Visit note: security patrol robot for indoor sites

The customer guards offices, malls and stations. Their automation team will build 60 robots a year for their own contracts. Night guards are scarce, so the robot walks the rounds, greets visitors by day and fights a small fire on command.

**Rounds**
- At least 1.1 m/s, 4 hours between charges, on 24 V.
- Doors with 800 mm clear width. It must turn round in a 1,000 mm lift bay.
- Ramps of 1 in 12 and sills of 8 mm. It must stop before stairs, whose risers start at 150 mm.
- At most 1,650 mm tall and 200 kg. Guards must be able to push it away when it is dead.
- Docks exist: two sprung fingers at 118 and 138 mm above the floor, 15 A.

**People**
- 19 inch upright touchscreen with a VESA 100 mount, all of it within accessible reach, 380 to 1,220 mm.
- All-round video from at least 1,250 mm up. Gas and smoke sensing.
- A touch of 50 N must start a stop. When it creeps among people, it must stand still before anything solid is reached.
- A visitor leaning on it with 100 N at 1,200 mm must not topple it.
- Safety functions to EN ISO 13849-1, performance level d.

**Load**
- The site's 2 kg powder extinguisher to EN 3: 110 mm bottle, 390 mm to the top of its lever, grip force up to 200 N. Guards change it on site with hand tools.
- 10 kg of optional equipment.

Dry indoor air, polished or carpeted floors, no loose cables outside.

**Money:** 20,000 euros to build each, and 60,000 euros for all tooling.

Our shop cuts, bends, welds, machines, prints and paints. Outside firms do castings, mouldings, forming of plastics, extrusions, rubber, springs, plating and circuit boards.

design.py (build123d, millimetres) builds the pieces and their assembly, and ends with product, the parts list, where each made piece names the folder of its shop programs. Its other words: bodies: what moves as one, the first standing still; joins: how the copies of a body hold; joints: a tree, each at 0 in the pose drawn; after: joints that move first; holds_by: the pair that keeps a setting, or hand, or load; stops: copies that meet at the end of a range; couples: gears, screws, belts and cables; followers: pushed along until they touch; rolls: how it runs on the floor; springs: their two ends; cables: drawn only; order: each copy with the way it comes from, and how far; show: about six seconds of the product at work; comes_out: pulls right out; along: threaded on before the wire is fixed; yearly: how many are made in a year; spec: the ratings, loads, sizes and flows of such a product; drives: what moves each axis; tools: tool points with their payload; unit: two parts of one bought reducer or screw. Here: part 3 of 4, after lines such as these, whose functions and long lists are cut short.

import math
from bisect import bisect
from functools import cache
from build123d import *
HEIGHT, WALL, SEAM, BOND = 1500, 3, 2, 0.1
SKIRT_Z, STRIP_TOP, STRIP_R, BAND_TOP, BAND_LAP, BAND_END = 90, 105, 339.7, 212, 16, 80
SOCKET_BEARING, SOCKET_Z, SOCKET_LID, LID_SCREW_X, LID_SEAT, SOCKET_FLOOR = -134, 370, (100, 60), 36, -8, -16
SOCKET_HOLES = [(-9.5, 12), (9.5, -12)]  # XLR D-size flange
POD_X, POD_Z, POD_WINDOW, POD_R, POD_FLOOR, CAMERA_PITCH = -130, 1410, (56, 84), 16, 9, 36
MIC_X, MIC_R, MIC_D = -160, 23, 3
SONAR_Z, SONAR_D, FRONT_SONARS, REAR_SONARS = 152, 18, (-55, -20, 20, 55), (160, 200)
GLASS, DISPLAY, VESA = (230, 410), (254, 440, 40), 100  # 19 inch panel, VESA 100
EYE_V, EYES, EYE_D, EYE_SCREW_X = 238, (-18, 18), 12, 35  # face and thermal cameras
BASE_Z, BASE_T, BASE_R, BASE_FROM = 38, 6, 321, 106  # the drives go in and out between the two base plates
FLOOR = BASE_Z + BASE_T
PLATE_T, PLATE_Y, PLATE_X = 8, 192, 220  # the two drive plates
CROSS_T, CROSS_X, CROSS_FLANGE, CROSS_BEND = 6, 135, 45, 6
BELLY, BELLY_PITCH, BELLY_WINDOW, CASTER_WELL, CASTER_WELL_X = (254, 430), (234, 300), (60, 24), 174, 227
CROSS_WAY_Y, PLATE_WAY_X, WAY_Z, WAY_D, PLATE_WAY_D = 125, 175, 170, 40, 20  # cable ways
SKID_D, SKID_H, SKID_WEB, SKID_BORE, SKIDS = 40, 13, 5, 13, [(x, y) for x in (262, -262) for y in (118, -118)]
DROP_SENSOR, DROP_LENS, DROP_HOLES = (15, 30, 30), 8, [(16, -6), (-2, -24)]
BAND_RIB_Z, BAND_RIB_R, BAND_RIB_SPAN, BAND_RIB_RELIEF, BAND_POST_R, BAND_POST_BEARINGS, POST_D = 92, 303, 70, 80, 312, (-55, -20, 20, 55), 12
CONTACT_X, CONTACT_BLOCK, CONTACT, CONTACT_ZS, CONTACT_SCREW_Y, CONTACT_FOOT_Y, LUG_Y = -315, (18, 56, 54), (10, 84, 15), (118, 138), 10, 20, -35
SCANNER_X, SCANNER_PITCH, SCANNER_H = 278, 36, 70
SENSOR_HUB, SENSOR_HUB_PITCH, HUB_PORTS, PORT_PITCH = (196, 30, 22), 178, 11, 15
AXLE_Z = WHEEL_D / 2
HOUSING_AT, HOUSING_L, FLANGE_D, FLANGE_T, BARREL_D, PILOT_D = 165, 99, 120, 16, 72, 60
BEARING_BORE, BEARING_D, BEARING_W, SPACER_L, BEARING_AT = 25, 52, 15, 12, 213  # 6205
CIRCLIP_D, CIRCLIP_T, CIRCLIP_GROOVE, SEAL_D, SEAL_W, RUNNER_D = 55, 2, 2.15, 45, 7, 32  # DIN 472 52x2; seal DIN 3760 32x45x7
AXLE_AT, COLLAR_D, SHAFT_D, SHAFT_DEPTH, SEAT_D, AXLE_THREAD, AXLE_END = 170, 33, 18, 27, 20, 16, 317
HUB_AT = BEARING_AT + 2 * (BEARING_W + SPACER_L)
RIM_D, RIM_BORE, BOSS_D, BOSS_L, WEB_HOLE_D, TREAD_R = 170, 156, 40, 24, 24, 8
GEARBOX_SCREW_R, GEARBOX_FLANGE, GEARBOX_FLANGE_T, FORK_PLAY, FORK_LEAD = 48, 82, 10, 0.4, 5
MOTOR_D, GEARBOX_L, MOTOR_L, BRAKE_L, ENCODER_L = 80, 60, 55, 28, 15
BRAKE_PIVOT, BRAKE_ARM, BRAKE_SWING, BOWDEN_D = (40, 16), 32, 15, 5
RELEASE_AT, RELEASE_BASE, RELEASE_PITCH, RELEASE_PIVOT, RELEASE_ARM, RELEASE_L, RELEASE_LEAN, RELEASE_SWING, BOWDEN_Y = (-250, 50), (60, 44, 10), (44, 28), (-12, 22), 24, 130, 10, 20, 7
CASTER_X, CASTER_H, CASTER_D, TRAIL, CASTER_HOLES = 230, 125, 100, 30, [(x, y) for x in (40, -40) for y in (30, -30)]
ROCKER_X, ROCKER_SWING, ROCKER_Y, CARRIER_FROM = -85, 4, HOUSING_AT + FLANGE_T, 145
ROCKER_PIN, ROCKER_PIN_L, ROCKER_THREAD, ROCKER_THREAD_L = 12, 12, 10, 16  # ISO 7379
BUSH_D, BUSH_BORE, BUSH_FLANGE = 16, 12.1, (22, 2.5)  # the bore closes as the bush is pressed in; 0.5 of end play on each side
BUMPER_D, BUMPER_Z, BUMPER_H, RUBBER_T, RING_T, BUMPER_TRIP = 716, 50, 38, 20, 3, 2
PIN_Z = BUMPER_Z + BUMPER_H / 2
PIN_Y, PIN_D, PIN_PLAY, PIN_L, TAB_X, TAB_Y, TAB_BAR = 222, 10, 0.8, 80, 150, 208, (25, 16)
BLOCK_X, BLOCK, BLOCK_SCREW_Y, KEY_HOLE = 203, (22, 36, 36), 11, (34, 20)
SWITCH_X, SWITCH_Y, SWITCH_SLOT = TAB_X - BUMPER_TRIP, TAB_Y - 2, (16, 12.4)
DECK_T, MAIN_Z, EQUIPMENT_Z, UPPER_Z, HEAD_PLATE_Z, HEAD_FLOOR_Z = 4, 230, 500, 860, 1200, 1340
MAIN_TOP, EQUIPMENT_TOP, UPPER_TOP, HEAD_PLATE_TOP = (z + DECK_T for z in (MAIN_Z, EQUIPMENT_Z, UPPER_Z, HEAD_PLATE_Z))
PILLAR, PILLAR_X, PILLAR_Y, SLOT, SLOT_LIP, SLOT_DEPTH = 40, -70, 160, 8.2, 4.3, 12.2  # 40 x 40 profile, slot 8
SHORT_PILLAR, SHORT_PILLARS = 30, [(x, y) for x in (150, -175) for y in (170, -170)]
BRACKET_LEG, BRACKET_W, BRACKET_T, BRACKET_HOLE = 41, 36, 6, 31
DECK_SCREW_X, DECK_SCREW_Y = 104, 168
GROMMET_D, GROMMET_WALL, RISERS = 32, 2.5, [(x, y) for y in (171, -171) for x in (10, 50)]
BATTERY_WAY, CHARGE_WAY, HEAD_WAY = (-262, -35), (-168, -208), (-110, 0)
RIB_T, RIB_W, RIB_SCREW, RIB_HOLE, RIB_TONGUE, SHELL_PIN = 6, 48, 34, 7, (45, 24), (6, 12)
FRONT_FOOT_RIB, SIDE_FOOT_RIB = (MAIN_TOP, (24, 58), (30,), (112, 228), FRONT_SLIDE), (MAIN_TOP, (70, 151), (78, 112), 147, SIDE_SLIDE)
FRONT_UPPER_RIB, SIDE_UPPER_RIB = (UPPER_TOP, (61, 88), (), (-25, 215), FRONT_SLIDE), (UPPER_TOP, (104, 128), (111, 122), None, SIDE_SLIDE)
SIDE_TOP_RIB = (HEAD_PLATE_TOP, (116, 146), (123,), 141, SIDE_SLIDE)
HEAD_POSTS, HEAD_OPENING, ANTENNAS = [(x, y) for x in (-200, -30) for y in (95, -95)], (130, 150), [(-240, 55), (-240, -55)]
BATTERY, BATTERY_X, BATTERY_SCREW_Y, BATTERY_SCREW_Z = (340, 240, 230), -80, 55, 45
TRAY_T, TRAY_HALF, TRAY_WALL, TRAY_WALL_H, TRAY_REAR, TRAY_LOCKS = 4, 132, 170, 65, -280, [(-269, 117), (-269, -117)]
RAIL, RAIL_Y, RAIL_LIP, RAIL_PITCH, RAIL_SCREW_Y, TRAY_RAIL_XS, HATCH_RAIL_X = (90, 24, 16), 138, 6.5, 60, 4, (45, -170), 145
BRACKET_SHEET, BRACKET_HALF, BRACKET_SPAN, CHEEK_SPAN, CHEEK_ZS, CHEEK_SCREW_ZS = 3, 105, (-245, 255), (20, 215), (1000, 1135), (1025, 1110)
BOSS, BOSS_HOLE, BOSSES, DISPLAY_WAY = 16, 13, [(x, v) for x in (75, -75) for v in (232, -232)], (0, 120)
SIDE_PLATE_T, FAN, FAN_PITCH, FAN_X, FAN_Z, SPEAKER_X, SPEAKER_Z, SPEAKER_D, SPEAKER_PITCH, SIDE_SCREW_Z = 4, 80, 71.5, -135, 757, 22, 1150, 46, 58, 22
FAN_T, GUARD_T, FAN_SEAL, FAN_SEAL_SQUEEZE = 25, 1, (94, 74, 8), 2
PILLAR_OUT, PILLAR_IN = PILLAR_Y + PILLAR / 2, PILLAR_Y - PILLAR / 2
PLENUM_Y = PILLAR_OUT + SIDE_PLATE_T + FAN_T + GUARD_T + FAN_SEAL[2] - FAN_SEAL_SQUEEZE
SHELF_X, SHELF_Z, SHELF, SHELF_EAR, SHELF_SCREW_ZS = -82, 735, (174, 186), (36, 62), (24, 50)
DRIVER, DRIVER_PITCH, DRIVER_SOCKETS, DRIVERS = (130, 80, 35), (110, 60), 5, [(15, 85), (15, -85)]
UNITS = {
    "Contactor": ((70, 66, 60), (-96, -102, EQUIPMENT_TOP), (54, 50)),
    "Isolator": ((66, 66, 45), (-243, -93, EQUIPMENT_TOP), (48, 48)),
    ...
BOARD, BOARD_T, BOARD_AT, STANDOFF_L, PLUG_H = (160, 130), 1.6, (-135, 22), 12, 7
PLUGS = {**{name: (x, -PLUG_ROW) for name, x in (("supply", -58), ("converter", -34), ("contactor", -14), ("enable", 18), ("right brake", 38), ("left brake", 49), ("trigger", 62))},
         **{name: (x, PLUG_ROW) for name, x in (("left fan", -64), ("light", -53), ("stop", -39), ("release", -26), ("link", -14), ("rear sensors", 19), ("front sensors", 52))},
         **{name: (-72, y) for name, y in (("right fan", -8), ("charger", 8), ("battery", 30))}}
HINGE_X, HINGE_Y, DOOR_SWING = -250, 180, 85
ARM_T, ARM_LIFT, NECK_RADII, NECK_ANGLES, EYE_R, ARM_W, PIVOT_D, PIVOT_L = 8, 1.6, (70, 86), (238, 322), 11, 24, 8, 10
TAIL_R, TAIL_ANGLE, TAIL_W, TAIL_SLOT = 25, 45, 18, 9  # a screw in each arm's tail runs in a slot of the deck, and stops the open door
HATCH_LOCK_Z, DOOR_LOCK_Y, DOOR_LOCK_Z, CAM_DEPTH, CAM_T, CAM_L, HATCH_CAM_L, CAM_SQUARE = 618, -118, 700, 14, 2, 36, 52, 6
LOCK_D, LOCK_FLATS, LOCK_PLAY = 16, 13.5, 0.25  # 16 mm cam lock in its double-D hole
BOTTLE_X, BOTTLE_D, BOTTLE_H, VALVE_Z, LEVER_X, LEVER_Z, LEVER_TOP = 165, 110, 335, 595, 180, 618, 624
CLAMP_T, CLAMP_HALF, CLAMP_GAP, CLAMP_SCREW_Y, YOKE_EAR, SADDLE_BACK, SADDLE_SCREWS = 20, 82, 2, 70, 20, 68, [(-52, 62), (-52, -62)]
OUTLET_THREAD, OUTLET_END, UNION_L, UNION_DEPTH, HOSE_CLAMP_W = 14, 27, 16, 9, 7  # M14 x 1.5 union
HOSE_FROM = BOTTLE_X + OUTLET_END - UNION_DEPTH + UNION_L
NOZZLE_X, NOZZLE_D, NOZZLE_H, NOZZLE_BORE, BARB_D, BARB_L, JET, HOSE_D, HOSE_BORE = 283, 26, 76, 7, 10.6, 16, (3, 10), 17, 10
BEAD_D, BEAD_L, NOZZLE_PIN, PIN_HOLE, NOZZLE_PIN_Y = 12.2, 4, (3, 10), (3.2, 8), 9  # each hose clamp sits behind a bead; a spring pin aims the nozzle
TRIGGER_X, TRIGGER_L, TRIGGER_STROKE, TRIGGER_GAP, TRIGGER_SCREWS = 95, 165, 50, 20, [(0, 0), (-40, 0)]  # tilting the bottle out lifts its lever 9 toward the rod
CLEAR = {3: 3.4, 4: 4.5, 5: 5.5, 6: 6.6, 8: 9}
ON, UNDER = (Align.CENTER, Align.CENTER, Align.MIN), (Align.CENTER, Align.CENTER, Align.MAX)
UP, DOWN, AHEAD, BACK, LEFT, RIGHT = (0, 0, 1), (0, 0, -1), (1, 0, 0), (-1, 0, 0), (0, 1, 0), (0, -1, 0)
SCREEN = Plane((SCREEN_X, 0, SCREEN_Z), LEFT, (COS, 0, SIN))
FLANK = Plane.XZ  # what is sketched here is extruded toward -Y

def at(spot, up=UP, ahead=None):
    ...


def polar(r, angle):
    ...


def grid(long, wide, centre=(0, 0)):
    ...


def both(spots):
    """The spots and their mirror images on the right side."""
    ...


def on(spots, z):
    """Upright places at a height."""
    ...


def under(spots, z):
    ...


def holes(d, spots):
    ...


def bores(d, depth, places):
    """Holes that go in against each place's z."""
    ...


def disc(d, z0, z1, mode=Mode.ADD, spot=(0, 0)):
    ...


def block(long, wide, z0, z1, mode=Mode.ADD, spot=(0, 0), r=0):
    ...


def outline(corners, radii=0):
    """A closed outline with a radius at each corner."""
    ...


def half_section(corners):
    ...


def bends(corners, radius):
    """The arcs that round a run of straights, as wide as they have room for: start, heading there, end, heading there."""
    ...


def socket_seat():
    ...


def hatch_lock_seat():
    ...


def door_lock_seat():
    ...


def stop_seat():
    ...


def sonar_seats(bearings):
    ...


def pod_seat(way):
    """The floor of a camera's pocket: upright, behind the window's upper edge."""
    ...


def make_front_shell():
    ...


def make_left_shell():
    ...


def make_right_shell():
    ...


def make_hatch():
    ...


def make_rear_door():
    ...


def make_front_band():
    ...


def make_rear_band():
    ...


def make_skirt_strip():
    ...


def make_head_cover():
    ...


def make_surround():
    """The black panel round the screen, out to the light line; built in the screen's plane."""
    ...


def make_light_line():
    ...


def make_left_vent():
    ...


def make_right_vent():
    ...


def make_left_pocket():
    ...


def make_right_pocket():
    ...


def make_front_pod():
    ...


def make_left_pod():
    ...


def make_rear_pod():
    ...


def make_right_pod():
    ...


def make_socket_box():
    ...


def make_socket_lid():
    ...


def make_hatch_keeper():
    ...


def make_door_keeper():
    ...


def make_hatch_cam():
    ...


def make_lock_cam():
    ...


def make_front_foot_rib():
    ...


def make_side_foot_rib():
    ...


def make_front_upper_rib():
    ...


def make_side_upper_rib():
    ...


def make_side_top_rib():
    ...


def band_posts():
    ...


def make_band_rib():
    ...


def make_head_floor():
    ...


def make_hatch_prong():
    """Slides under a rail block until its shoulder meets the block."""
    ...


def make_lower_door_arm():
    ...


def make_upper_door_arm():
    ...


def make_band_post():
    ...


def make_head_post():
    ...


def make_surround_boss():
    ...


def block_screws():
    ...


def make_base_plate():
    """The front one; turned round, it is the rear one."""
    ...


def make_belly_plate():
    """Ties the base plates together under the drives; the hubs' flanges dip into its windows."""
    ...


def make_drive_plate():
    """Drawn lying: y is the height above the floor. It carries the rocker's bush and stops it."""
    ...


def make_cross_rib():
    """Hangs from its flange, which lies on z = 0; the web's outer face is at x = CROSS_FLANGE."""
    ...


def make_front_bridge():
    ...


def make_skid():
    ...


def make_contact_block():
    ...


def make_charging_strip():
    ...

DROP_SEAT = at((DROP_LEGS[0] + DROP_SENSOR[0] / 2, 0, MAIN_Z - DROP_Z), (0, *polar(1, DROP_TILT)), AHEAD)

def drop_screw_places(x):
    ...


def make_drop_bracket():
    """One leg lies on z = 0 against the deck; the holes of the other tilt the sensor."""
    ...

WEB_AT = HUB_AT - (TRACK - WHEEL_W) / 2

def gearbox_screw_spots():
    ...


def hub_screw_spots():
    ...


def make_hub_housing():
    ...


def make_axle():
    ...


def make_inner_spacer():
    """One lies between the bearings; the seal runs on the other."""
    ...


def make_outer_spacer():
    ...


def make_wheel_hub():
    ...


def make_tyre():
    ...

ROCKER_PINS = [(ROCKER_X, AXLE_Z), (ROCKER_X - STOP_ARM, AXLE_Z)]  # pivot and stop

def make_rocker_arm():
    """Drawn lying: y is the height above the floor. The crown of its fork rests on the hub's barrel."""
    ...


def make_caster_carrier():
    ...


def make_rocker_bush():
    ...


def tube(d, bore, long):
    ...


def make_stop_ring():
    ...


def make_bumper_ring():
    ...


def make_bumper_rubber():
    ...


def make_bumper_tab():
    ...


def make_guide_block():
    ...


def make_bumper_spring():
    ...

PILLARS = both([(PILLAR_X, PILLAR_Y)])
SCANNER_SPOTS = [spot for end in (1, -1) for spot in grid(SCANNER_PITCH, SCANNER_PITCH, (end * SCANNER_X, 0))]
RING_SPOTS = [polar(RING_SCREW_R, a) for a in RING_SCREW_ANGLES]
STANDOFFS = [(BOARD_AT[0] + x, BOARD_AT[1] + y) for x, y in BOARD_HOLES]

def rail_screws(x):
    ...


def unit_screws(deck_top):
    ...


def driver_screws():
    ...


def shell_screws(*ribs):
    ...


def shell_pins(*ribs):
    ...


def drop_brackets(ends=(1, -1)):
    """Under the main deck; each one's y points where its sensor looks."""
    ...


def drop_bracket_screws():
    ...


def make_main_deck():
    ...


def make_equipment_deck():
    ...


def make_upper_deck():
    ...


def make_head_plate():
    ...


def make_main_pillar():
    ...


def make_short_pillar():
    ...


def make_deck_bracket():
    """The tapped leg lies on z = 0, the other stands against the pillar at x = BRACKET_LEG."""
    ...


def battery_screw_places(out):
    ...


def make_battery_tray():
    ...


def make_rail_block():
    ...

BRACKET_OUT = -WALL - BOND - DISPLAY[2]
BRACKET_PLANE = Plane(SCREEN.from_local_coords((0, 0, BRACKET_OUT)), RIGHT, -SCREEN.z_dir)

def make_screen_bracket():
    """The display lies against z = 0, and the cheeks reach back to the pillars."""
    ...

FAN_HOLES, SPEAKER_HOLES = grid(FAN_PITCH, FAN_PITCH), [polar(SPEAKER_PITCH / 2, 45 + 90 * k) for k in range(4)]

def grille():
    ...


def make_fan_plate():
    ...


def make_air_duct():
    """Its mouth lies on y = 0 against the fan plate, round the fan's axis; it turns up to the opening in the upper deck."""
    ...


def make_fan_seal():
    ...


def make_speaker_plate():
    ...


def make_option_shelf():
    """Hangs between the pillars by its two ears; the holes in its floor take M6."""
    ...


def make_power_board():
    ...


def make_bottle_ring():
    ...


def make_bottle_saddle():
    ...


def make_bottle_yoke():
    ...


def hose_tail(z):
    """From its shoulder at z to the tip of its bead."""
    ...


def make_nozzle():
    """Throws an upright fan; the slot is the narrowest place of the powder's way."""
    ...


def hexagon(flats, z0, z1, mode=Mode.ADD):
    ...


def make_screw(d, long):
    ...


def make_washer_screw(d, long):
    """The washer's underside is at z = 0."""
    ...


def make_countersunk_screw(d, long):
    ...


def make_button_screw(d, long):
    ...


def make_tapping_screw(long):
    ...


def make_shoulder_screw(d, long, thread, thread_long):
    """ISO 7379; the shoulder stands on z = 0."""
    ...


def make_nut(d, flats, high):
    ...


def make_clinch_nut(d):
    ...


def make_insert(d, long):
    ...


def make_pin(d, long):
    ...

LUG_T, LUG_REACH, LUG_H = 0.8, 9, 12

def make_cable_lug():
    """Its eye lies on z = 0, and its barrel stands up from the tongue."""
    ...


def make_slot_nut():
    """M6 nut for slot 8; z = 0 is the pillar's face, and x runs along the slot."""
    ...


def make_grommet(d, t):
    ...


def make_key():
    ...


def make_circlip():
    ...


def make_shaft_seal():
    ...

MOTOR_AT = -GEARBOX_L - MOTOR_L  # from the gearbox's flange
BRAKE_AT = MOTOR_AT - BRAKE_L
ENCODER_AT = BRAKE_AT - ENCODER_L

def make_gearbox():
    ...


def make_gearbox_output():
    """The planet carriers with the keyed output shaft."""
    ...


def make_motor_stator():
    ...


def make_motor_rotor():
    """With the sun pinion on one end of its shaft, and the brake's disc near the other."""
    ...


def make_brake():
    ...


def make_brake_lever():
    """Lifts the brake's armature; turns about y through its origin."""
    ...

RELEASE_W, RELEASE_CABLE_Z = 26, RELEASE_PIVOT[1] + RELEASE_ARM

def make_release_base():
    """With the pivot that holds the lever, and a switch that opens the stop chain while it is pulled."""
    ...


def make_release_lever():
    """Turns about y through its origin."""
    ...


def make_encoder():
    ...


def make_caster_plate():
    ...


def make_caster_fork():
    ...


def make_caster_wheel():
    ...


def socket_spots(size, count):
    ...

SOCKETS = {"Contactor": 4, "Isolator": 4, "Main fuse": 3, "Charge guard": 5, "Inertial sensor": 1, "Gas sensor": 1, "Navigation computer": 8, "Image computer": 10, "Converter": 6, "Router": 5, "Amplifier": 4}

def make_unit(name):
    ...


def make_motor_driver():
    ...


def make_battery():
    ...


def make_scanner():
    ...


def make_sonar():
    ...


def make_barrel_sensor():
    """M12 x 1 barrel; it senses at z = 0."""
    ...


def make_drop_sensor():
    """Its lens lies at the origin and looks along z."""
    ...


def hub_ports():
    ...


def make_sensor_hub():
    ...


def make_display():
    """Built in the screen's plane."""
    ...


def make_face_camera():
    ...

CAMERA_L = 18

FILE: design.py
def make_camera():
    """Its flange lies on z = 0, and its lens looks along z."""
    with BuildPart() as part:
        block(CAMERA_PITCH + 9, 28, -2, 0, r=3)
        block(26, 26, -CAMERA_L, -2, r=2)
        revolve(half_section([(0, 0), (7, 0), (7, POD_FLOOR + 5, 1), (5, POD_FLOOR + 5), (0, POD_FLOOR + 7)]), Axis.Z)
        bores(3.2, 2, [(x, 0, 0) for x in (CAMERA_PITCH / 2, -CAMERA_PITCH / 2)])
    return part.part


def make_microphones():
    with BuildPart() as part:
        disc(78, -12, 0)
        bores(MIC_D, 2, [(*spot, 0) for spot in grid(2 * MIC_R, 2 * MIC_R)])
    return part.part


def make_antenna():
    with BuildPart() as part:
        revolve(half_section([(0, 0), (16, 0), (16, 14, 3), (7, 14), (5, 70, 2), (0, 70)]), Axis.Z)
        bores(4, 9, [at((0, 0, 0), DOWN)])
    return part.part


def make_fan():
    with BuildPart() as part:
        block(FAN, FAN, 0, FAN_T, r=4)
        disc(FAN - 4, 0, FAN_T, Mode.SUBTRACT)
        disc(32, 0, FAN_T - 2)
        block(FAN - 2, 4, 0, 3)
        with PolarLocations(25, 7):
            with Locations(Pos(Z=13) * Rot(X=35)):
                Box(22, 18, 1.2)
        bores(CLEAR[4], FAN_T, [(*spot, FAN_T) for spot in FAN_HOLES])
    return part.part


def make_fan_guard():
    with BuildPart() as part:
        with BuildSketch():
            RectangleRounded(FAN, FAN, 4)
            add(grille(), mode=Mode.SUBTRACT)
            holes(CLEAR[4], FAN_HOLES)
        extrude(amount=GUARD_T)
    return part.part


def make_speaker():
    with BuildPart() as part:
        revolve(half_section([(0, -24), (16, -24), (16, -12), (SPEAKER_D / 2, -4), (SPEAKER_D / 2, 0), (SPEAKER_PITCH / 2 + 4, 0), (SPEAKER_PITCH / 2 + 4, 2), (SPEAKER_D / 2 - 1, 2), (8, -7), (0, -4)]), Axis.Z)
        bores(CLEAR[3], 2, [(*spot, 2) for spot in SPEAKER_HOLES])
    return part.part


def make_charging_socket():
    with BuildPart() as part:
        block(26, 31, 0, 2, r=3)
        disc(23.5, -18, 0)
        disc(19, -10, 2, Mode.SUBTRACT)
        bores(3.2, 2, [(*spot, 2) for spot in SOCKET_HOLES])
    return part.part


def make_lock_housing():
    with BuildPart() as part:
        revolve(half_section([(5.5, 1 - CAM_DEPTH), (LOCK_D / 2, 1 - CAM_DEPTH, 0.5), (LOCK_D / 2, 0), (10, 0), (10, 2.5, 1), (6.5, 2.5), (6.5, 0), (5.5, 0)]), Axis.Z)
        for side in (1, -1):
            block(LOCK_D, 2, -CAM_DEPTH, 0, Mode.SUBTRACT, (0, side * (LOCK_FLATS / 2 + 1)))
    return part.part


def make_lock_barrel():
    with BuildPart() as part:
        disc(10.9, -CAM_DEPTH, 0.05)
        disc(12.9, 0.05, 2.5)
        block(CAM_SQUARE, CAM_SQUARE, -CAM_DEPTH - CAM_T + 0.2, -CAM_DEPTH)
        block(7, 1.5, -5, 2.5, Mode.SUBTRACT)
        bores(4, 9, [at((0, 0, -CAM_DEPTH - CAM_T), DOWN)])
    return part.part


def make_stop_button():
    with BuildPart() as part:
        revolve(half_section([(0, -18), (11, -18, 0.5), (11, 0), (15, 0), (15, 8, 1), (10, 8), (10, 14), (20, 14, 1), (20, 24, 4), (0, 25)]), Axis.Z)
    return part.part


STOP_BLOCK_L = 42


def make_stop_contacts():
    with BuildPart() as part:
        disc(28, -12, 0)
        block(32, 40, -STOP_BLOCK_L, -12, r=2)
        disc(22, -17, 0, Mode.SUBTRACT)
    return part.part


def make_extinguisher():
    """Stands on z = 0."""
    valve, pivot = VALVE_Z - MAIN_TOP, (LEVER_X - BOTTLE_X, 0, LEVER_Z - MAIN_TOP)
    with BuildPart() as part:
        revolve(Plane.XZ * outline([(0, 0), (BOTTLE_D / 2, 0), (BOTTLE_D / 2, BOTTLE_H), (0, BOTTLE_H)], [0, 6, 40, 0]), Axis.Z)
        disc(34, BOTTLE_H - 1, BOTTLE_H + 12)
        block(30, 22, BOTTLE_H, valve + 12, r=4)
        extrude(Plane.XZ * outline([(0, valve - 12), (0, valve - 4), (-90, valve - 24), (-90, valve - 30)]), 9, both=True)  # carrying handle
        with Locations((pivot[0] - 2, 0, valve + 10)):
            Box(12, 12, pivot[2] - valve - 10, align=ON)
        with Locations(at(pivot, LEFT)):
            Cylinder(2, 22)
        with Locations(at((14, 0, valve), AHEAD)):
            Cylinder(OUTLET_THREAD / 2, OUTLET_END - 14, align=ON)
        bores(NOZZLE_BORE, 12, [at((OUTLET_END, 0, valve), AHEAD)])
        with Locations(at((0, 10, valve), LEFT)):
            Cylinder(11, 11, align=ON)  # gauge
        bores(3, 12, [at((pivot[0] - 5, 6, valve + 16), LEFT)])  # for the safety pin, which is drawn once the bottle is clamped
    return part.part


def make_valve_lever():
    """Turns about y through its origin."""
    long, top = LEVER_X - TRIGGER_X + 18, LEVER_TOP - LEVER_Z
    with BuildPart() as part:
        extrude(Plane.XZ * outline([(6, top), (-long, top), (-long, top - 4), (-8, -3), (6, -4.5)]), 10, both=True)
        block(2 * long, 13, -10, top - 2, Mode.SUBTRACT)
        bores(4.1, 22, [at((0, 11, 0), LEFT)])
    return part.part


def make_hose_union():
    """A swivel nut with its hose tail; it screws onto the valve from z = 0."""
    with BuildPart() as part:
        hexagon(19, 0, UNION_L)
        revolve(half_section([(0, UNION_L), *hose_tail(UNION_L), (0, UNION_L + BARB_L)]), Axis.Z)
        disc(NOZZLE_BORE, 0, UNION_L + BARB_L, Mode.SUBTRACT)
        disc(OUTLET_THREAD, 0, UNION_DEPTH, Mode.SUBTRACT)
    return part.part


def make_hose():
    with BuildPart() as part:
        with BuildLine():
            path = FilletPolyline((NOZZLE_X, 0, MAIN_TOP + NOZZLE_H), (NOZZLE_X, 0, MAIN_TOP + NOZZLE_H + 35), (HOSE_FROM + 52, 0, VALVE_Z), (HOSE_FROM, 0, VALVE_Z), radius=40)
        with BuildSketch(Plane(path @ 0, z_dir=path % 0)):
            Circle(HOSE_D / 2)
            Circle(HOSE_BORE / 2, mode=Mode.SUBTRACT)
        sweep()
    return part.part


def make_hose_clamp():
    with BuildPart() as part:
        for band, mode in ((0.6, Mode.ADD), (0, Mode.SUBTRACT)):
            disc(HOSE_D - 0.4 + 2 * band, 0, HOSE_CLAMP_W, mode)
            block(2 + 2 * band, 6 + 2 * band, 0, HOSE_CLAMP_W, mode, (0, HOSE_D / 2), 0.5 + band)  # the pinched ear
    return part.part


def make_trigger_actuator():
    """Hangs from z = 0."""
    with BuildPart() as part:
        block(84, 40, -35, 0, spot=(-20, 0), r=18)
        disc(34, -TRIGGER_L, -35)
        disc(36, -115, -35, spot=(-40, 0))
        disc(16.1, -TRIGGER_L, -40, Mode.SUBTRACT)
        bores(5, 12, [(*spot, 0) for spot in TRIGGER_SCREWS])
    return part.part


def make_trigger_rod():
    long = UPPER_Z - LEVER_TOP - TRIGGER_GAP - 45
    with BuildPart() as part:
        revolve(Plane.XZ * outline([(0, 0), (8, 0), (8, long), (0, long)], [0, 7, 0, 0]), Axis.Z)
    return part.part


# ---------------------------------------------------------------- where the copies stand

SIDES = ENDS = (1, -1)
CORNERS = [(end, side) for end in ENDS for side in SIDES]
AXLES = [at((0, 0, AXLE_Z), LEFT, BACK), at((0, 0, AXLE_Z), RIGHT, AHEAD)]
CASTERS = [Pos(end * CASTER_X, 0, CASTER_H) for end in ENDS]
PIVOTS, ROCKER_STOPS = ([at((x, side * (ROCKER_Y + PLATE_T), z), (0, side, 0)) for side in SIDES] for x, z in ROCKER_PINS)
SWITCHES = [at((end * SWITCH_X, side * SWITCH_Y, PIN_Z), (0, -side, 0), AHEAD) for end, side in CORNERS]
PINS = [at((end * TAB_X, side * PIN_Y, PIN_Z), (end, 0, 0)) for end, side in CORNERS]
BAND_ENDS = [Rot(Z=0), Rot(Z=180)]
SENSOR_HUBS = [at((end * CROSS_X, 0, WAY_Z), (end, 0, 0), LEFT) for end in ENDS]
BRACKETS = [at((PILLAR_X + end * (PILLAR / 2 + BRACKET_LEG), side * PILLAR_Y, z), up, (-end, 0, 0)) for z, up in ((EQUIPMENT_TOP, UP), (UPPER_Z, DOWN)) for end, side in CORNERS]
SIDE_SLOTS = [(side, z + v) for z in (FAN_Z, SPEAKER_Z) for side in SIDES for v in (SIDE_SCREW_Z, -SIDE_SCREW_Z)]
CHEEK_SLOTS = [(side, z) for side in SIDES for z in CHEEK_SCREW_ZS]
SHELF_SLOTS = [(side, SHELF_Z + z) for side in SIDES for z in SHELF_SCREW_ZS]
FANS, SPEAKERS = ([at((x, side * (PILLAR_OUT + SIDE_PLATE_T), z), (0, side, 0), AHEAD) for side in SIDES] for x, z in ((FAN_X, FAN_Z), (SPEAKER_X, SPEAKER_Z)))
TRAY = Pos(BATTERY_X, 0, MAIN_TOP)
DUCTS = [at((FAN_X, side * PILLAR_OUT, FAN_Z), UP, (side, 0, 0)) for side in SIDES]
BRAKE_LEVERS = [axle * Pos(BRAKE_PIVOT[0], 0, HOUSING_AT + BRAKE_AT + BRAKE_PIVOT[1]) for axle in AXLES]
RELEASE = Pos(*RELEASE_AT, EQUIPMENT_TOP)
RELEASE_LEVER = RELEASE * Pos(RELEASE_PIVOT[0], 0, RELEASE_PIVOT[1]) * Rot(Y=RELEASE_LEAN)
LUGS = [at((CONTACT_X - CONTACT_BLOCK[0] / 2, LUG_Y, z), AHEAD, RIGHT) for z in CONTACT_ZS]
BOARD_Z = EQUIPMENT_Z + STANDOFF_L
POD_WAYS = (AHEAD, LEFT, BACK, RIGHT)
DOOR_DECKS = (EQUIPMENT_TOP, UPPER_TOP)
MIC_Z = HEIGHT - WALL - 0.2


def along_axles(*distances):
    return [axle * Pos(Z=d) for axle in AXLES for d in distances]


def left_and_right(z, t):
    """A flat piece serves the right side turned over."""
    return [Pos(Z=z), Pos(Z=z + t) * Rot(X=180)]


def locks():
    return [hatch_lock_seat().offset(0.05).location, door_lock_seat().offset(0.05).location]


def cameras():
    return [pod_seat(way).offset(-POD_FLOOR).location for way in POD_WAYS]


def copies_at(places, piece):
    return [place * piece for place in places]


if __name__ == "__main__":
    assembly = Compound(children=[
        Location() * make_front_shell(),  # Front shell-1
        Location() * make_left_shell(),  # Left shell-1
        Location() * make_right_shell(),  # Right shell-1
        Location() * make_hatch(),  # Hatch-1
        Location() * make_rear_door(),  # Rear door-1
        Location() * make_head_cover(),  # Head cover-1
        SCREEN.location * make_surround(),  # Surround-1
        Location() * make_front_band(),  # Front band-1
        Location() * make_rear_band(),  # Rear band-1
        *copies_at([Pos(Z=SKIRT_Z) * end for end in BAND_ENDS], make_skirt_strip()),  # Skirt strip
        Location() * make_light_line(),  # Light line-1
        Location() * make_left_vent(),  # Left vent-1
        Location() * make_right_vent(),  # Right vent-1

        Location() * make_left_pocket(),  # Left pocket-1
        Location() * make_right_pocket(),  # Right pocket-1
        Location() * make_front_pod(),  # Front pod-1
        Location() * make_left_pod(),  # Left pod-1
        Location() * make_rear_pod(),  # Rear pod-1
        Location() * make_right_pod(),  # Right pod-1
        *copies_at(cameras(), make_camera()),  # Camera
        *copies_at([place * Pos(x, 0, -2) * Rot(X=180) for place in cameras() for x in (CAMERA_PITCH / 2, -CAMERA_PITCH / 2)], make_tapping_screw(9.5)),  # Camera screw
        Pos(MIC_X, 0, MIC_Z) * make_microphones(),  # Microphones-1
        Pos(Z=HEAD_FLOOR_Z) * make_head_floor(),  # Head floor-1
        *copies_at(on(HEAD_POSTS, HEAD_PLATE_TOP), make_head_post()),  # Head post
        *copies_at(on(HEAD_POSTS, HEAD_FLOOR_Z + RIB_T), make_washer_screw(5, 16)),  # Head floor screw
        *copies_at(under(HEAD_POSTS, HEAD_PLATE_Z), make_screw(5, 14)),  # Head screw
        *copies_at(on(ANTENNAS, HEAD_FLOOR_Z + RIB_T), make_antenna()),  # Antenna
        *copies_at(under(ANTENNAS, HEAD_FLOOR_Z), make_washer_screw(4, 12)),  # Antenna screw
        socket_seat().location * make_socket_box(),  # Socket box-1
        socket_seat().location * make_socket_lid(),  # Socket lid-1
        socket_seat().offset(SOCKET_FLOOR).location * make_charging_socket(),  # Charging socket-1
        *copies_at([socket_seat().location * place for place in on(SOCKET_HOLES, SOCKET_FLOOR + 2)], make_tapping_screw(9.5)),  # Socket screw
        *copies_at([socket_seat().location * Pos(end * LID_SCREW_X, 0, LID_SEAT) for end in ENDS], make_insert(4, 8)),  # Lid insert
        *copies_at([socket_seat().location * Pos(end * LID_SCREW_X, 0, LID_SEAT + WALL) for end in ENDS], make_button_screw(4, 10)),  # Lid screw
        *copies_at(left_and_right(MAIN_TOP, RIB_T), make_front_foot_rib()),  # Front foot rib
        *copies_at(left_and_right(MAIN_TOP, RIB_T), make_side_foot_rib()),  # Side foot rib
        *copies_at(left_and_right(UPPER_TOP, RIB_T), make_front_upper_rib()),  # Front upper rib
        *copies_at(left_and_right(UPPER_TOP, RIB_T), make_side_upper_rib()),  # Side upper rib
        *copies_at(left_and_right(HEAD_PLATE_TOP, RIB_T), make_side_top_rib()),  # Side top rib
        *copies_at([place for rib in (FRONT_FOOT_RIB, FRONT_UPPER_RIB) for place in on(shell_screws(rib), rib[0] + RIB_T)], make_washer_screw(5, 14)),  # Front shell screw
        *copies_at(on(shell_screws(SIDE_FOOT_RIB), MAIN_TOP + RIB_T), make_washer_screw(5, 14)),  # Side shell screw
        *copies_at(under(shell_screws(SIDE_TOP_RIB), HEAD_PLATE_TOP), make_insert(5, RIB_T)),  # Rib insert
        *copies_at(under(shell_screws(SIDE_TOP_RIB), HEAD_PLATE_Z), make_washer_screw(5, 12)),  # Top rib screw
        *copies_at(under(shell_screws(FRONT_FOOT_RIB, SIDE_FOOT_RIB), MAIN_Z) + under(shell_screws(FRONT_UPPER_RIB), UPPER_Z), make_clinch_nut(5)),  # Shell nut
        *copies_at(on(shell_pins(FRONT_FOOT_RIB, SIDE_FOOT_RIB), MAIN_Z) + on(shell_pins(SIDE_UPPER_RIB), UPPER_Z) + on(shell_pins(SIDE_TOP_RIB), HEAD_PLATE_Z), make_pin(*SHELL_PIN)),  # Shell pin
        *copies_at(left_and_right(EQUIPMENT_TOP, TRAY_T), make_hatch_prong()),  # Hatch prong
        hatch_lock_seat().location * make_hatch_keeper(),  # Hatch keeper-1
        door_lock_seat().location * make_door_keeper(),  # Door keeper-1
        *copies_at(locks(), make_lock_housing()),  # Lock housing
        *copies_at(locks(), make_lock_barrel()),  # Lock barrel
        *copies_at([lock * Pos(Z=-WALL - 4.3) for lock in locks()], make_nut(LOCK_D, 19, 4)),  # Lock nut
        locks()[0] * Pos(Z=-CAM_DEPTH - CAM_T) * make_hatch_cam(),  # Hatch cam-1
        locks()[1] * Pos(Z=-CAM_DEPTH - CAM_T) * make_lock_cam(),  # Lock cam-1
        *copies_at([lock * at((0, 0, -CAM_DEPTH - CAM_T), DOWN) for lock in locks()], make_button_screw(4, 8)),  # Cam screw
        Pos(Z=EQUIPMENT_TOP + ARM_LIFT) * make_lower_door_arm(),  # Lower door arm-1
        Pos(Z=UPPER_TOP + ARM_LIFT) * make_upper_door_arm(),  # Upper door arm-1
        *copies_at([Pos(HINGE_X, HINGE_Y, z + ARM_LIFT) for z in DOOR_DECKS], make_shoulder_screw(PIVOT_D, PIVOT_L, 6, 11)),  # Door pivot
        *copies_at([Pos(HINGE_X, HINGE_Y, z) for z in DOOR_DECKS], tube(12, 6.4, ARM_LIFT)),  # Pivot washer
        *copies_at([at((HINGE_X, HINGE_Y, z - DECK_T), DOWN) for z in DOOR_DECKS], make_nut(6, 10, 5.2)),  # Pivot nut
        *copies_at([Pos(HINGE_X, HINGE_Y, z + ARM_LIFT + ARM_T) * Pos(polar(TAIL_R, TAIL_ANGLE)) for z in DOOR_DECKS], make_screw(8, 14)),  # Door stop
        stop_seat().offset(0.02).location * make_stop_button(),  # Stop button-1
        stop_seat().offset(-WALL - 0.15).location * make_stop_contacts(),  # Stop contacts-1
        *copies_at([Pos(Z=BASE_Z) * end for end in BAND_ENDS], make_base_plate()),  # Base plate
        Pos(Z=BASE_Z - BASE_T) * make_belly_plate(),  # Belly plate-1
        *copies_at(under(grid(*BELLY_PITCH), BASE_Z - BASE_T), make_button_screw(6, 12)),  # Belly screw
        *copies_at([Pos(Y=y) * FLANK.location for y in (PLATE_Y + PLATE_T, -PLATE_Y)], make_drive_plate()),  # Drive plate
        *copies_at([at((end * (CROSS_X - CROSS_FLANGE), 0, MAIN_Z), DOWN, (end, 0, 0)) for end in ENDS], make_cross_rib()),  # Cross rib
        Pos(Z=CASTER_H) * make_front_bridge(),  # Front bridge-1
        *copies_at([at((end * (CROSS_X - CROSS_T), side * CROSS_WAY_Y, WAY_Z), (end, 0, 0)) for end, side in CORNERS], make_grommet(WAY_D, CROSS_T)),  # Rib grommet
        *copies_at([at((PLATE_WAY_X, side * PLATE_Y, WAY_Z), (0, side, 0)) for side in SIDES], make_grommet(PLATE_WAY_D, PLATE_T)),  # Plate grommet
        *copies_at(under(SKIDS, BASE_Z), make_skid()),  # Skid
        *copies_at(under(SKIDS, BASE_Z - SKID_WEB), make_washer_screw(6, 14)),  # Skid screw
        *copies_at(drop_brackets(), make_drop_bracket()),  # Drop bracket
        *copies_at(on(drop_bracket_screws(), MAIN_TOP), make_countersunk_screw(4, 8)),  # Drop bracket screw
        *copies_at([place * DROP_SEAT for place in drop_brackets()], make_drop_sensor()),  # Drop sensor
        *copies_at([place * DROP_SEAT * hole for place in drop_brackets() for hole in drop_screw_places(DROP_SENSOR[0] / 2)], make_screw(3, 20)),  # Drop sensor screw
        *copies_at(along_axles(HOUSING_AT), make_hub_housing()),  # Hub housing
        *copies_at([axle * place for axle in AXLES for place in on(hub_screw_spots(), ROCKER_Y + PLATE_T)], make_screw(8, 20)),  # Hub screw
        *copies_at(along_axles(BEARING_AT, BEARING_AT + BEARING_W + SPACER_L), tube(BEARING_D, 34.2, BEARING_W)),  # Bearing outer ring
        *copies_at(along_axles(BEARING_AT, BEARING_AT + BEARING_W + SPACER_L), tube(33.6, BEARING_BORE, BEARING_W)),  # Bearing inner ring
        *copies_at(along_axles(BEARING_AT + BEARING_W), make_outer_spacer()),  # Outer spacer
        *copies_at(along_axles(BEARING_AT + BEARING_W, HUB_AT - SPACER_L), make_inner_spacer()),  # Inner spacer
        *copies_at(along_axles(BEARING_AT - CIRCLIP_T), make_circlip()),  # Circlip
        *copies_at(along_axles(HOUSING_AT + HOUSING_L - SEAL_W), make_shaft_seal()),  # Shaft seal
        *copies_at(along_axles(AXLE_AT), make_axle()),  # Axle
        *copies_at(along_axles(AXLE_AT), make_key()),  # Wheel key
        *copies_at(along_axles(HUB_AT - WEB_AT), make_wheel_hub()),  # Wheel hub
        *copies_at(along_axles(HUB_AT - WEB_AT), make_tyre()),  # Tyre
        *copies_at(along_axles(HUB_AT + BOSS_L), tube(30, 17, 3)),  # Wheel washer
        *copies_at(along_axles(HUB_AT + BOSS_L + 3), make_nut(AXLE_THREAD, 24, 19.6)),  # Wheel nut
        *copies_at(along_axles(HOUSING_AT), make_gearbox()),  # Gearbox
        *copies_at(along_axles(HOUSING_AT), make_gearbox_output()),  # Gearbox output
        *copies_at(along_axles(HOUSING_AT), make_motor_stator()),  # Motor stator
        *copies_at(along_axles(HOUSING_AT), make_motor_rotor()),  # Motor rotor
        *copies_at(along_axles(HOUSING_AT), make_brake()),  # Brake
        *copies_at(BRAKE_LEVERS, make_brake_lever()),  # Brake lever
        RELEASE * make_release_base(),  # Release base-1
        RELEASE_LEVER * make_release_lever(),  # Release lever-1
        *copies_at(along_axles(HOUSING_AT), make_encoder()),  # Encoder
        *copies_at([axle * place for axle in AXLES for place in under(gearbox_screw_spots(), HOUSING_AT - GEARBOX_FLANGE_T)], make_screw(6, 22)),  # Gearbox screw
        *copies_at(CASTERS, make_caster_plate()),  # Caster plate
        *copies_at(CASTERS, make_caster_fork()),  # Caster fork
        *copies_at([at((end * CASTER_X - TRAIL, 0, CASTER_D / 2), LEFT) for end in ENDS], make_caster_wheel()),  # Caster wheel
        *copies_at([caster * place for caster in CASTERS for place in under(CASTER_HOLES, -4)], make_screw(8, 12)),  # Caster screw
        Pos(Z=CASTER_H) * Rot(Z=180) * make_caster_carrier(),  # Caster carrier-1
        *copies_at([Pos(Y=y) * FLANK.location for y in (ROCKER_Y + PLATE_T, -ROCKER_Y)], make_rocker_arm()),  # Rocker arm
        *copies_at([at((ROCKER_X, side * (PLATE_Y - BUSH_FLANGE[1]), AXLE_Z), (0, side, 0)) for side in SIDES], make_rocker_bush()),  # Rocker bush
        *copies_at(PIVOTS + ROCKER_STOPS, make_shoulder_screw(ROCKER_PIN, ROCKER_PIN_L, ROCKER_THREAD, ROCKER_THREAD_L)),  # Rocker pin
        *copies_at([stop * Pos(Z=PLATE_Y - ROCKER_Y - PLATE_T) for stop in ROCKER_STOPS], make_stop_ring()),  # Stop ring
        Pos(Z=BASE_Z) * make_bumper_ring(),  # Bumper ring-1
        *copies_at([Pos(Z=BUMPER_Z) * end for end in BAND_ENDS], make_bumper_rubber()),  # Bumper rubber
        *copies_at([at((end * (TAB_X - TAB_BAR[0] / 2), side * TAB_Y, PIN_Z), (0, 0, end * side), (end, 0, 0)) for end, side in CORNERS], make_bumper_tab()),  # Bumper tab
        *copies_at(PINS, make_shoulder_screw(PIN_D, PIN_L, 8, 13)),  # Guide pin
        *copies_at(PINS, make_bumper_spring()),  # Bumper spring
        *copies_at([at((end * BLOCK_X, side * PIN_Y, FLOOR), UP, (side, 0, 0)) for end, side in CORNERS], make_guide_block()),  # Guide block
        *copies_at(under(block_screws(), BASE_Z), make_washer_screw(5, 16)),  # Block screw
        *copies_at(SWITCHES, make_barrel_sensor()),  # Bumper switch
        *copies_at([switch * Pos(Z=SWITCH_Y - y) for y in (PLATE_Y + PLATE_T + 4, PLATE_Y) for switch in SWITCHES], make_nut(12, 17, 4)),  # Sensor nut
        *copies_at([Pos(Z=BAND_RIB_Z) * end for end in BAND_ENDS], make_band_rib()),  # Band rib
        *copies_at([end * place for end in BAND_ENDS for place in on(band_posts(), FLOOR)], make_band_post()),  # Band post
        *copies_at([end * place for end in BAND_ENDS for place in on(band_posts(), BAND_RIB_Z + RIB_T)], make_washer_screw(5, 16)),  # Band rib screw
        *copies_at([end * place for end in BAND_ENDS for place in under(band_posts(), BASE_Z)], make_screw(5, 16)),  # Band screw
        *copies_at([s.location for s in sonar_seats(FRONT_SONARS + REAR_SONARS)], make_sonar()),  # Sonar
        Pos(CONTACT_X, 0, BAND_RIB_Z + RIB_T) * make_contact_block(),  # Contact block-1
        *copies_at([Pos(CONTACT_X - (CONTACT_BLOCK[0] + CONTACT[0]) / 2, 0, z) for z in CONTACT_ZS], make_charging_strip()),  # Charging strip
        *copies_at([at((CONTACT_X + CONTACT_BLOCK[0] / 2, side * CONTACT_SCREW_Y, z), AHEAD) for z in CONTACT_ZS for side in SIDES], make_washer_screw(5, 25)),  # Strip screw
        *copies_at(LUGS, make_cable_lug()),  # Cable lug
        *copies_at([lug * Pos(Z=LUG_T) for lug in LUGS], tube(11, 5.3, 1.2)),  # Lug washer
        *copies_at([lug * Pos(Z=LUG_T + 1.2) for lug in LUGS], make_screw(5, 10)),  # Lug screw
        *copies_at(under(both([(CONTACT_X, CONTACT_FOOT_Y)]), BAND_RIB_Z), make_washer_screw(5, 20)),  # Contact block screw
        *copies_at(SENSOR_HUBS, make_sensor_hub()),  # Sensor hub
        *copies_at([hub * place for hub in SENSOR_HUBS for place in under([(side * SENSOR_HUB_PITCH / 2, 0) for side in SIDES], -CROSS_T)], make_screw(5, 12)),  # Sensor hub screw
        Pos(Z=MAIN_Z) * make_main_deck(),  # Main deck-1
        *copies_at(on(grid(2 * DECK_SCREW_X, 2 * DECK_SCREW_Y), MAIN_TOP), make_screw(6, 10)),  # Main deck screw
        *copies_at([at((end * SCANNER_X, 0, MAIN_Z), DOWN, AHEAD) for end in ENDS], make_scanner()),  # Scanner
        *copies_at(on(SCANNER_SPOTS, MAIN_TOP), make_countersunk_screw(4, 12)),  # Scanner screw
        *copies_at(on(RISERS, MAIN_Z) + on(RISERS + [BATTERY_WAY, CHARGE_WAY], EQUIPMENT_Z) + on(RISERS, UPPER_Z) + on([HEAD_WAY], HEAD_PLATE_Z), make_grommet(GROMMET_D, DECK_T)),  # Grommet
        *copies_at(on(PILLARS, MAIN_TOP), make_main_pillar()),  # Main pillar
        *copies_at(on(SHORT_PILLARS, MAIN_TOP), make_short_pillar()),  # Short pillar
        *copies_at(under(PILLARS + SHORT_PILLARS, MAIN_Z) + on(SHORT_PILLARS, EQUIPMENT_TOP) + on(PILLARS, HEAD_PLATE_TOP), make_screw(8, 20)),  # Pillar screw
        *copies_at([at((x, side * RAIL_Y, z), UP, (side, 0, 0)) for x, z in [*((x, MAIN_TOP) for x in TRAY_RAIL_XS), (HATCH_RAIL_X, EQUIPMENT_TOP)] for side in SIDES], make_rail_block()),  # Rail block
        *copies_at([place for x in TRAY_RAIL_XS for place in under(rail_screws(x), MAIN_Z)] + under(rail_screws(HATCH_RAIL_X), EQUIPMENT_Z), make_screw(5, 16)),  # Rail screw
        TRAY * make_battery_tray(),  # Battery tray-1
        TRAY * Pos(Z=TRAY_T) * make_battery(),  # Battery-1
        *copies_at([TRAY * Pos(Z=TRAY_T) * place for place in battery_screw_places(TRAY_T)], make_screw(8, 16)),  # Battery screw
        *copies_at(on(TRAY_LOCKS, MAIN_TOP + TRAY_T), make_screw(6, 14)),  # Tray bolt
        *copies_at(under(TRAY_LOCKS, MAIN_Z), make_clinch_nut(6)),  # Tray nut
        Pos(Z=EQUIPMENT_Z) * make_equipment_deck(),  # Equipment deck-1
        Pos(Z=UPPER_Z) * make_upper_deck(),  # Upper deck-1
        Pos(Z=HEAD_PLATE_Z) * make_head_plate(),  # Head plate-1
        *copies_at(BRACKETS, make_deck_bracket()),  # Deck bracket
        *copies_at([place * at((BRACKET_LEG - BRACKET_T, 0, BRACKET_HOLE), BACK) for place in BRACKETS], make_screw(6, 16)),  # Bracket screw
        *copies_at([place * at((BRACKET_LEG, 0, BRACKET_HOLE), BACK, UP) for place in BRACKETS], make_slot_nut()),  # Bracket nut
        *copies_at([place * at((BRACKET_LEG - BRACKET_HOLE, 0, -DECK_T), DOWN) for place in BRACKETS], make_screw(6, 10)),  # Deck screw
        *copies_at(on(DRIVERS, EQUIPMENT_TOP), make_motor_driver()),  # Motor driver
        *copies_at(under(driver_screws() + unit_screws(EQUIPMENT_TOP) + grid(*RELEASE_PITCH, RELEASE_AT), EQUIPMENT_Z), make_screw(4, 10)),  # Equipment screw
        *copies_at(under(unit_screws(UPPER_TOP), UPPER_Z), make_screw(4, 10)),  # Computer screw
        Pos(UNITS["Contactor"][1]) * make_unit("Contactor"),  # Contactor-1
        Pos(UNITS["Isolator"][1]) * make_unit("Isolator"),  # Isolator-1
        Pos(UNITS["Main fuse"][1]) * make_unit("Main fuse"),  # Main fuse-1
        Pos(UNITS["Charge guard"][1]) * make_unit("Charge guard"),  # Charge guard-1
        Pos(UNITS["Inertial sensor"][1]) * make_unit("Inertial sensor"),  # Inertial sensor-1
        Pos(UNITS["Gas sensor"][1]) * make_unit("Gas sensor"),  # Gas sensor-1
        Pos(UNITS["Navigation computer"][1]) * make_unit("Navigation computer"),  # Navigation computer-1
        Pos(UNITS["Image computer"][1]) * make_unit("Image computer"),  # Image computer-1
        Pos(UNITS["Converter"][1]) * make_unit("Converter"),  # Converter-1
        Pos(UNITS["Router"][1]) * make_unit("Router"),  # Router-1
        Pos(UNITS["Amplifier"][1]) * make_unit("Amplifier"),  # Amplifier-1
        Pos(*BOARD_AT, BOARD_Z) * make_power_board(),  # Power board-1
        *copies_at(on(STANDOFFS, EQUIPMENT_Z), tube(4.2, 3, STANDOFF_L)),  # Standoff
        *copies_at(on(STANDOFFS, BOARD_Z + BOARD_T), make_screw(3, 8)),  # Board screw
        *copies_at([Pos(PILLAR_X, y, FAN_Z) * FLANK.location for y in (PILLAR_OUT + SIDE_PLATE_T, -PILLAR_OUT)], make_fan_plate()),  # Fan plate
        *copies_at([Pos(PILLAR_X, y, SPEAKER_Z) * FLANK.location for y in (PILLAR_OUT + SIDE_PLATE_T, -PILLAR_OUT)], make_speaker_plate()),  # Speaker plate
        *copies_at([at((PILLAR_X, side * (PILLAR_OUT + SIDE_PLATE_T), z), (0, side, 0)) for side, z in SIDE_SLOTS], make_screw(6, 12)),  # Side plate screw
        *copies_at([at((PILLAR_X, side * PILLAR_OUT, z), (0, side, 0), UP) for side, z in SIDE_SLOTS], make_slot_nut()),  # Side plate nut
        *copies_at(FANS, make_fan()),  # Fan
        *copies_at([fan * Pos(Z=FAN_T) for fan in FANS], make_fan_guard()),  # Fan guard
        *copies_at([fan * place for fan in FANS for place in on(FAN_HOLES, FAN_T + GUARD_T)], make_screw(4, 40)),  # Fan screw
        *copies_at(DUCTS, make_air_duct()),  # Air duct
        *copies_at([duct * at((x, 0, z), LEFT) for duct in DUCTS for x, z in FAN_HOLES], make_insert(4, 8)),  # Duct insert
        *copies_at([at((FAN_X, side * PLENUM_Y, FAN_Z), (0, -side, 0)) for side in SIDES], make_fan_seal()),  # Fan seal
        *copies_at(SPEAKERS, make_speaker()),  # Speaker
        *copies_at([speaker * place for speaker in SPEAKERS for place in on(SPEAKER_HOLES, 2)], make_screw(3, 6)),  # Speaker screw
        Pos(SHELF_X, 0, SHELF_Z) * make_option_shelf(),  # Option shelf-1
        *copies_at([at((PILLAR_X, side * (PILLAR_IN - DECK_T), z), (0, -side, 0)) for side, z in SHELF_SLOTS], make_screw(6, 12)),  # Shelf screw
        *copies_at([at((PILLAR_X, side * PILLAR_IN, z), (0, -side, 0), UP) for side, z in SHELF_SLOTS], make_slot_nut()),  # Shelf nut
        BRACKET_PLANE.location * make_screen_bracket(),  # Screen bracket-1
        *copies_at([at((PILLAR_X, side * (PILLAR_IN - BRACKET_SHEET), z), (0, -side, 0)) for side, z in CHEEK_SLOTS], make_screw(6, 12)),  # Cheek screw
        *copies_at([at((PILLAR_X, side * PILLAR_IN, z), (0, -side, 0), UP) for side, z in CHEEK_SLOTS], make_slot_nut()),  # Cheek nut
        SCREEN.location * make_display(),  # Display-1
        SCREEN.location * Pos(0, EYE_V, BRACKET_OUT) * make_face_camera(),  # Face camera-1
        *copies_at([BRACKET_PLANE.location * place for place in on(grid(VESA, VESA) + [(side * EYE_SCREW_X, EYE_V) for side in SIDES], BRACKET_SHEET)], make_screw(4, 10)),  # Display screw
        *copies_at([SCREEN.location * place for place in on(BOSSES, BRACKET_OUT)], make_surround_boss()),  # Surround boss
        *copies_at([SCREEN.location * place for place in under(BOSSES, BRACKET_OUT)], make_insert(4, 8)),  # Boss insert
        *copies_at([BRACKET_PLANE.location * place for place in on(BOSSES, BRACKET_SHEET)], make_screw(4, 10)),  # Surround screw
        Pos(BOTTLE_X, 0, MAIN_TOP) * make_bottle_ring(),  # Bottle ring-1
        Pos(BOTTLE_X, 0, EQUIPMENT_TOP) * make_bottle_saddle(),  # Bottle saddle-1
        Pos(BOTTLE_X, 0, EQUIPMENT_TOP) * make_bottle_yoke(),  # Bottle yoke-1
        *copies_at([Pos(X=BOTTLE_X) * place for place in under(RING_SPOTS, MAIN_Z) + under(SADDLE_SCREWS, EQUIPMENT_Z)], make_screw(5, 16)),  # Cradle screw
        *copies_at([at((BOTTLE_X + CLAMP_GAP + YOKE_EAR, side * CLAMP_SCREW_Y, EQUIPMENT_TOP + CLAMP_T / 2), AHEAD) for side in SIDES], make_washer_screw(6, 40)),  # Yoke screw
        Pos(BOTTLE_X, 0, MAIN_TOP) * make_extinguisher(),  # Extinguisher-1
        Pos(LEVER_X, 0, LEVER_Z) * make_valve_lever(),  # Valve lever-1
        at((HOSE_FROM - UNION_L, 0, VALVE_Z), AHEAD, LEFT) * make_hose_union(),  # Hose union-1
        Location() * make_hose(),  # Hose-1
        *copies_at([Pos(NOZZLE_X, 0, MAIN_TOP + NOZZLE_H + 3), at((HOSE_FROM + 3, 0, VALVE_Z), AHEAD, UP)], make_hose_clamp()),  # Hose clamp
        Pos(NOZZLE_X, 0, MAIN_TOP) * make_nozzle(),  # Nozzle-1
        at((NOZZLE_X, 0, MAIN_Z), DOWN) * make_countersunk_screw(5, 16),  # Nozzle screw-1
        Pos(NOZZLE_X, NOZZLE_PIN_Y, MAIN_Z) * make_pin(*NOZZLE_PIN),  # Nozzle pin-1
        Pos(TRIGGER_X, 0, UPPER_Z) * make_trigger_actuator(),  # Trigger actuator-1
        Pos(TRIGGER_X, 0, LEVER_TOP + TRIGGER_GAP) * make_trigger_rod(),  # Trigger rod-1
        *copies_at([Pos(X=TRIGGER_X) * place for place in on(TRIGGER_SCREWS, UPPER_TOP)], make_screw(5, 14)),  # Trigger screw
    ])


# ---------------------------------------------------------------- cables

# Each run is tied to the frame every 200 and beside its plugs; the ties aren't drawn
POWER, SUPPLY, SIGNAL, DATA, BONDING = "orange rubber", "red rubber", "black rubber", "blue rubber", "green rubber"
TWIN = {6: 12, 2.5: 9, 1: 6.5}  # mm2 of each of two cores: the sheath's diameter


def cable(d, finish, *corners, on_door=0, bend=3.3, ends=("frame", "frame")):
    """Runs straight from corner to corner and bends at so many diameters; its first bends may ride on the door."""
    corners = [Vector(p) for p in corners]
    stations = [(corners[0], corners[1] - corners[0])]
    for start, way, end, onward in bends(corners, bend * d):
        stations += [(start, way), (end, onward)]
    stations.append((corners[-1], corners[-1] - corners[-2]))
    bodies = ["door"] * 2 * on_door or [ends[0]]
    bodies += ["frame"] * (len(stations) - len(bodies) - 1) + [ends[1]]
    return {"d": d, "finish": finish, "through": [[body, [round(v, 1) for v in spot], [round(v, 3) for v in way.normalized()]] for body, (spot, way) in zip(bodies, stations)]}

def socket(name, k=0):
    size, place, count = (DRIVER, (*DRIVERS[name == "right driver"], EQUIPMENT_TOP), DRIVER_SOCKETS) if "driver" in name else (*UNITS[name][:2], SOCKETS[name])
    return Vector(place) + Vector(socket_spots(size, count)[k])


def plug(name):
    return Vector(*BOARD_AT, BOARD_Z + BOARD_T + PLUG_H) + Vector(PLUGS[name])


def rise(spot, z):
    return [spot, (*tuple(spot)[:2], z)]


def drop(spot, z):
    return rise(spot, z)[::-1]


def arch(d, finish, a, b, z):
    return cable(d, finish, *rise(a, z), *drop(b, z))


def shaft(way, k, first, last):
    """Straight through the grommets from one height to another, in one of eight places round their bore."""
    spot = Vector(way) + Vector(polar(9, 45 * k))
    return [(spot.X, spot.Y, z) for z in (first, last)]


def port(end, k, out=20):
    """The last straight into a sensor hub."""
    return [(end * (CROSS_X + SENSOR_HUB[2] + reach), end * hub_ports()[k], WAY_Z) for reach in (out, 0)]


def drive_cables(side):
    """Each lead makes a loop in the bay, so that it follows the rocker, and a drive can be lowered until its plugs are in reach."""
    name, way = ("left", RISERS[0]) if side > 0 else ("right", RISERS[2])
    driver, top = f"{name} driver", lambda along, high: (0, side * (HOUSING_AT + along), AXLE_Z + high)
    near, rocking = lambda k: k if side < 0 else DRIVER_SOCKETS - 1 - k, ("frame", "rocker")
    loop = lambda x, y, z, end: [(-side * x, side * 148, z), (-side * x, side * y, z), *drop(end, z)]
    release, reach = RELEASE_LEVER * Pos(4, -side * BOWDEN_Y, RELEASE_ARM), BRAKE_LEVERS[side < 0] * Pos(BRAKE_ARM, 0, -1.5)
    pull = [(x, release.position.Y, EQUIPMENT_TOP + RELEASE_CABLE_Z) for x in (-225, -130)]
    climb = [*shaft(RISERS[2], 4, 720, 215), (reach.position.X, -80, AXLE_Z)] if side > 0 else [*shaft(RISERS[1], 0, 720, 150), (reach.position.X, 100, AXLE_Z)]
    return [
        arch(TWIN[6], POWER, socket("Contactor", int(side > 0)), socket(driver, near(4)), 615),
        cable(8.5, POWER, *rise(socket(driver, near(0)), 580), *shaft(way, 4 + 2 * side, 580, 196), *loop(95, 65, 196, top(MOTOR_AT + MOTOR_L / 2, 50)), ends=rocking),
        cable(5, SIGNAL, *rise(socket(driver, near(1)), 596), *shaft(way, 2 + 2 * side, 596, 209), *loop(85, 20, 209, top(ENCODER_AT + 7, 32)), ends=rocking),
        cable(4, SUPPLY, *rise(plug(f"{name} brake"), 632 + 3 * side), (0, side * 110, 632 + 3 * side), *shaft(way, 7 + side, 632 + 3 * side, 186), *loop(70, 40, 186, top(BRAKE_AT + 10, 41)), ends=rocking),
        cable(BOWDEN_D, SIGNAL, release.position, *pull, (-20, release.position.Y, 720), *climb, reach.position, bend=10, ends=("release", f"{name} brake lever")),
        cable(3, SUPPLY, *rise(plug(f"{name} fan"), 680), *drop((FAN_X, side * (PILLAR_OUT + SIDE_PLATE_T + FAN_T / 2), FAN_Z - FAN / 2), 680)),
    ]
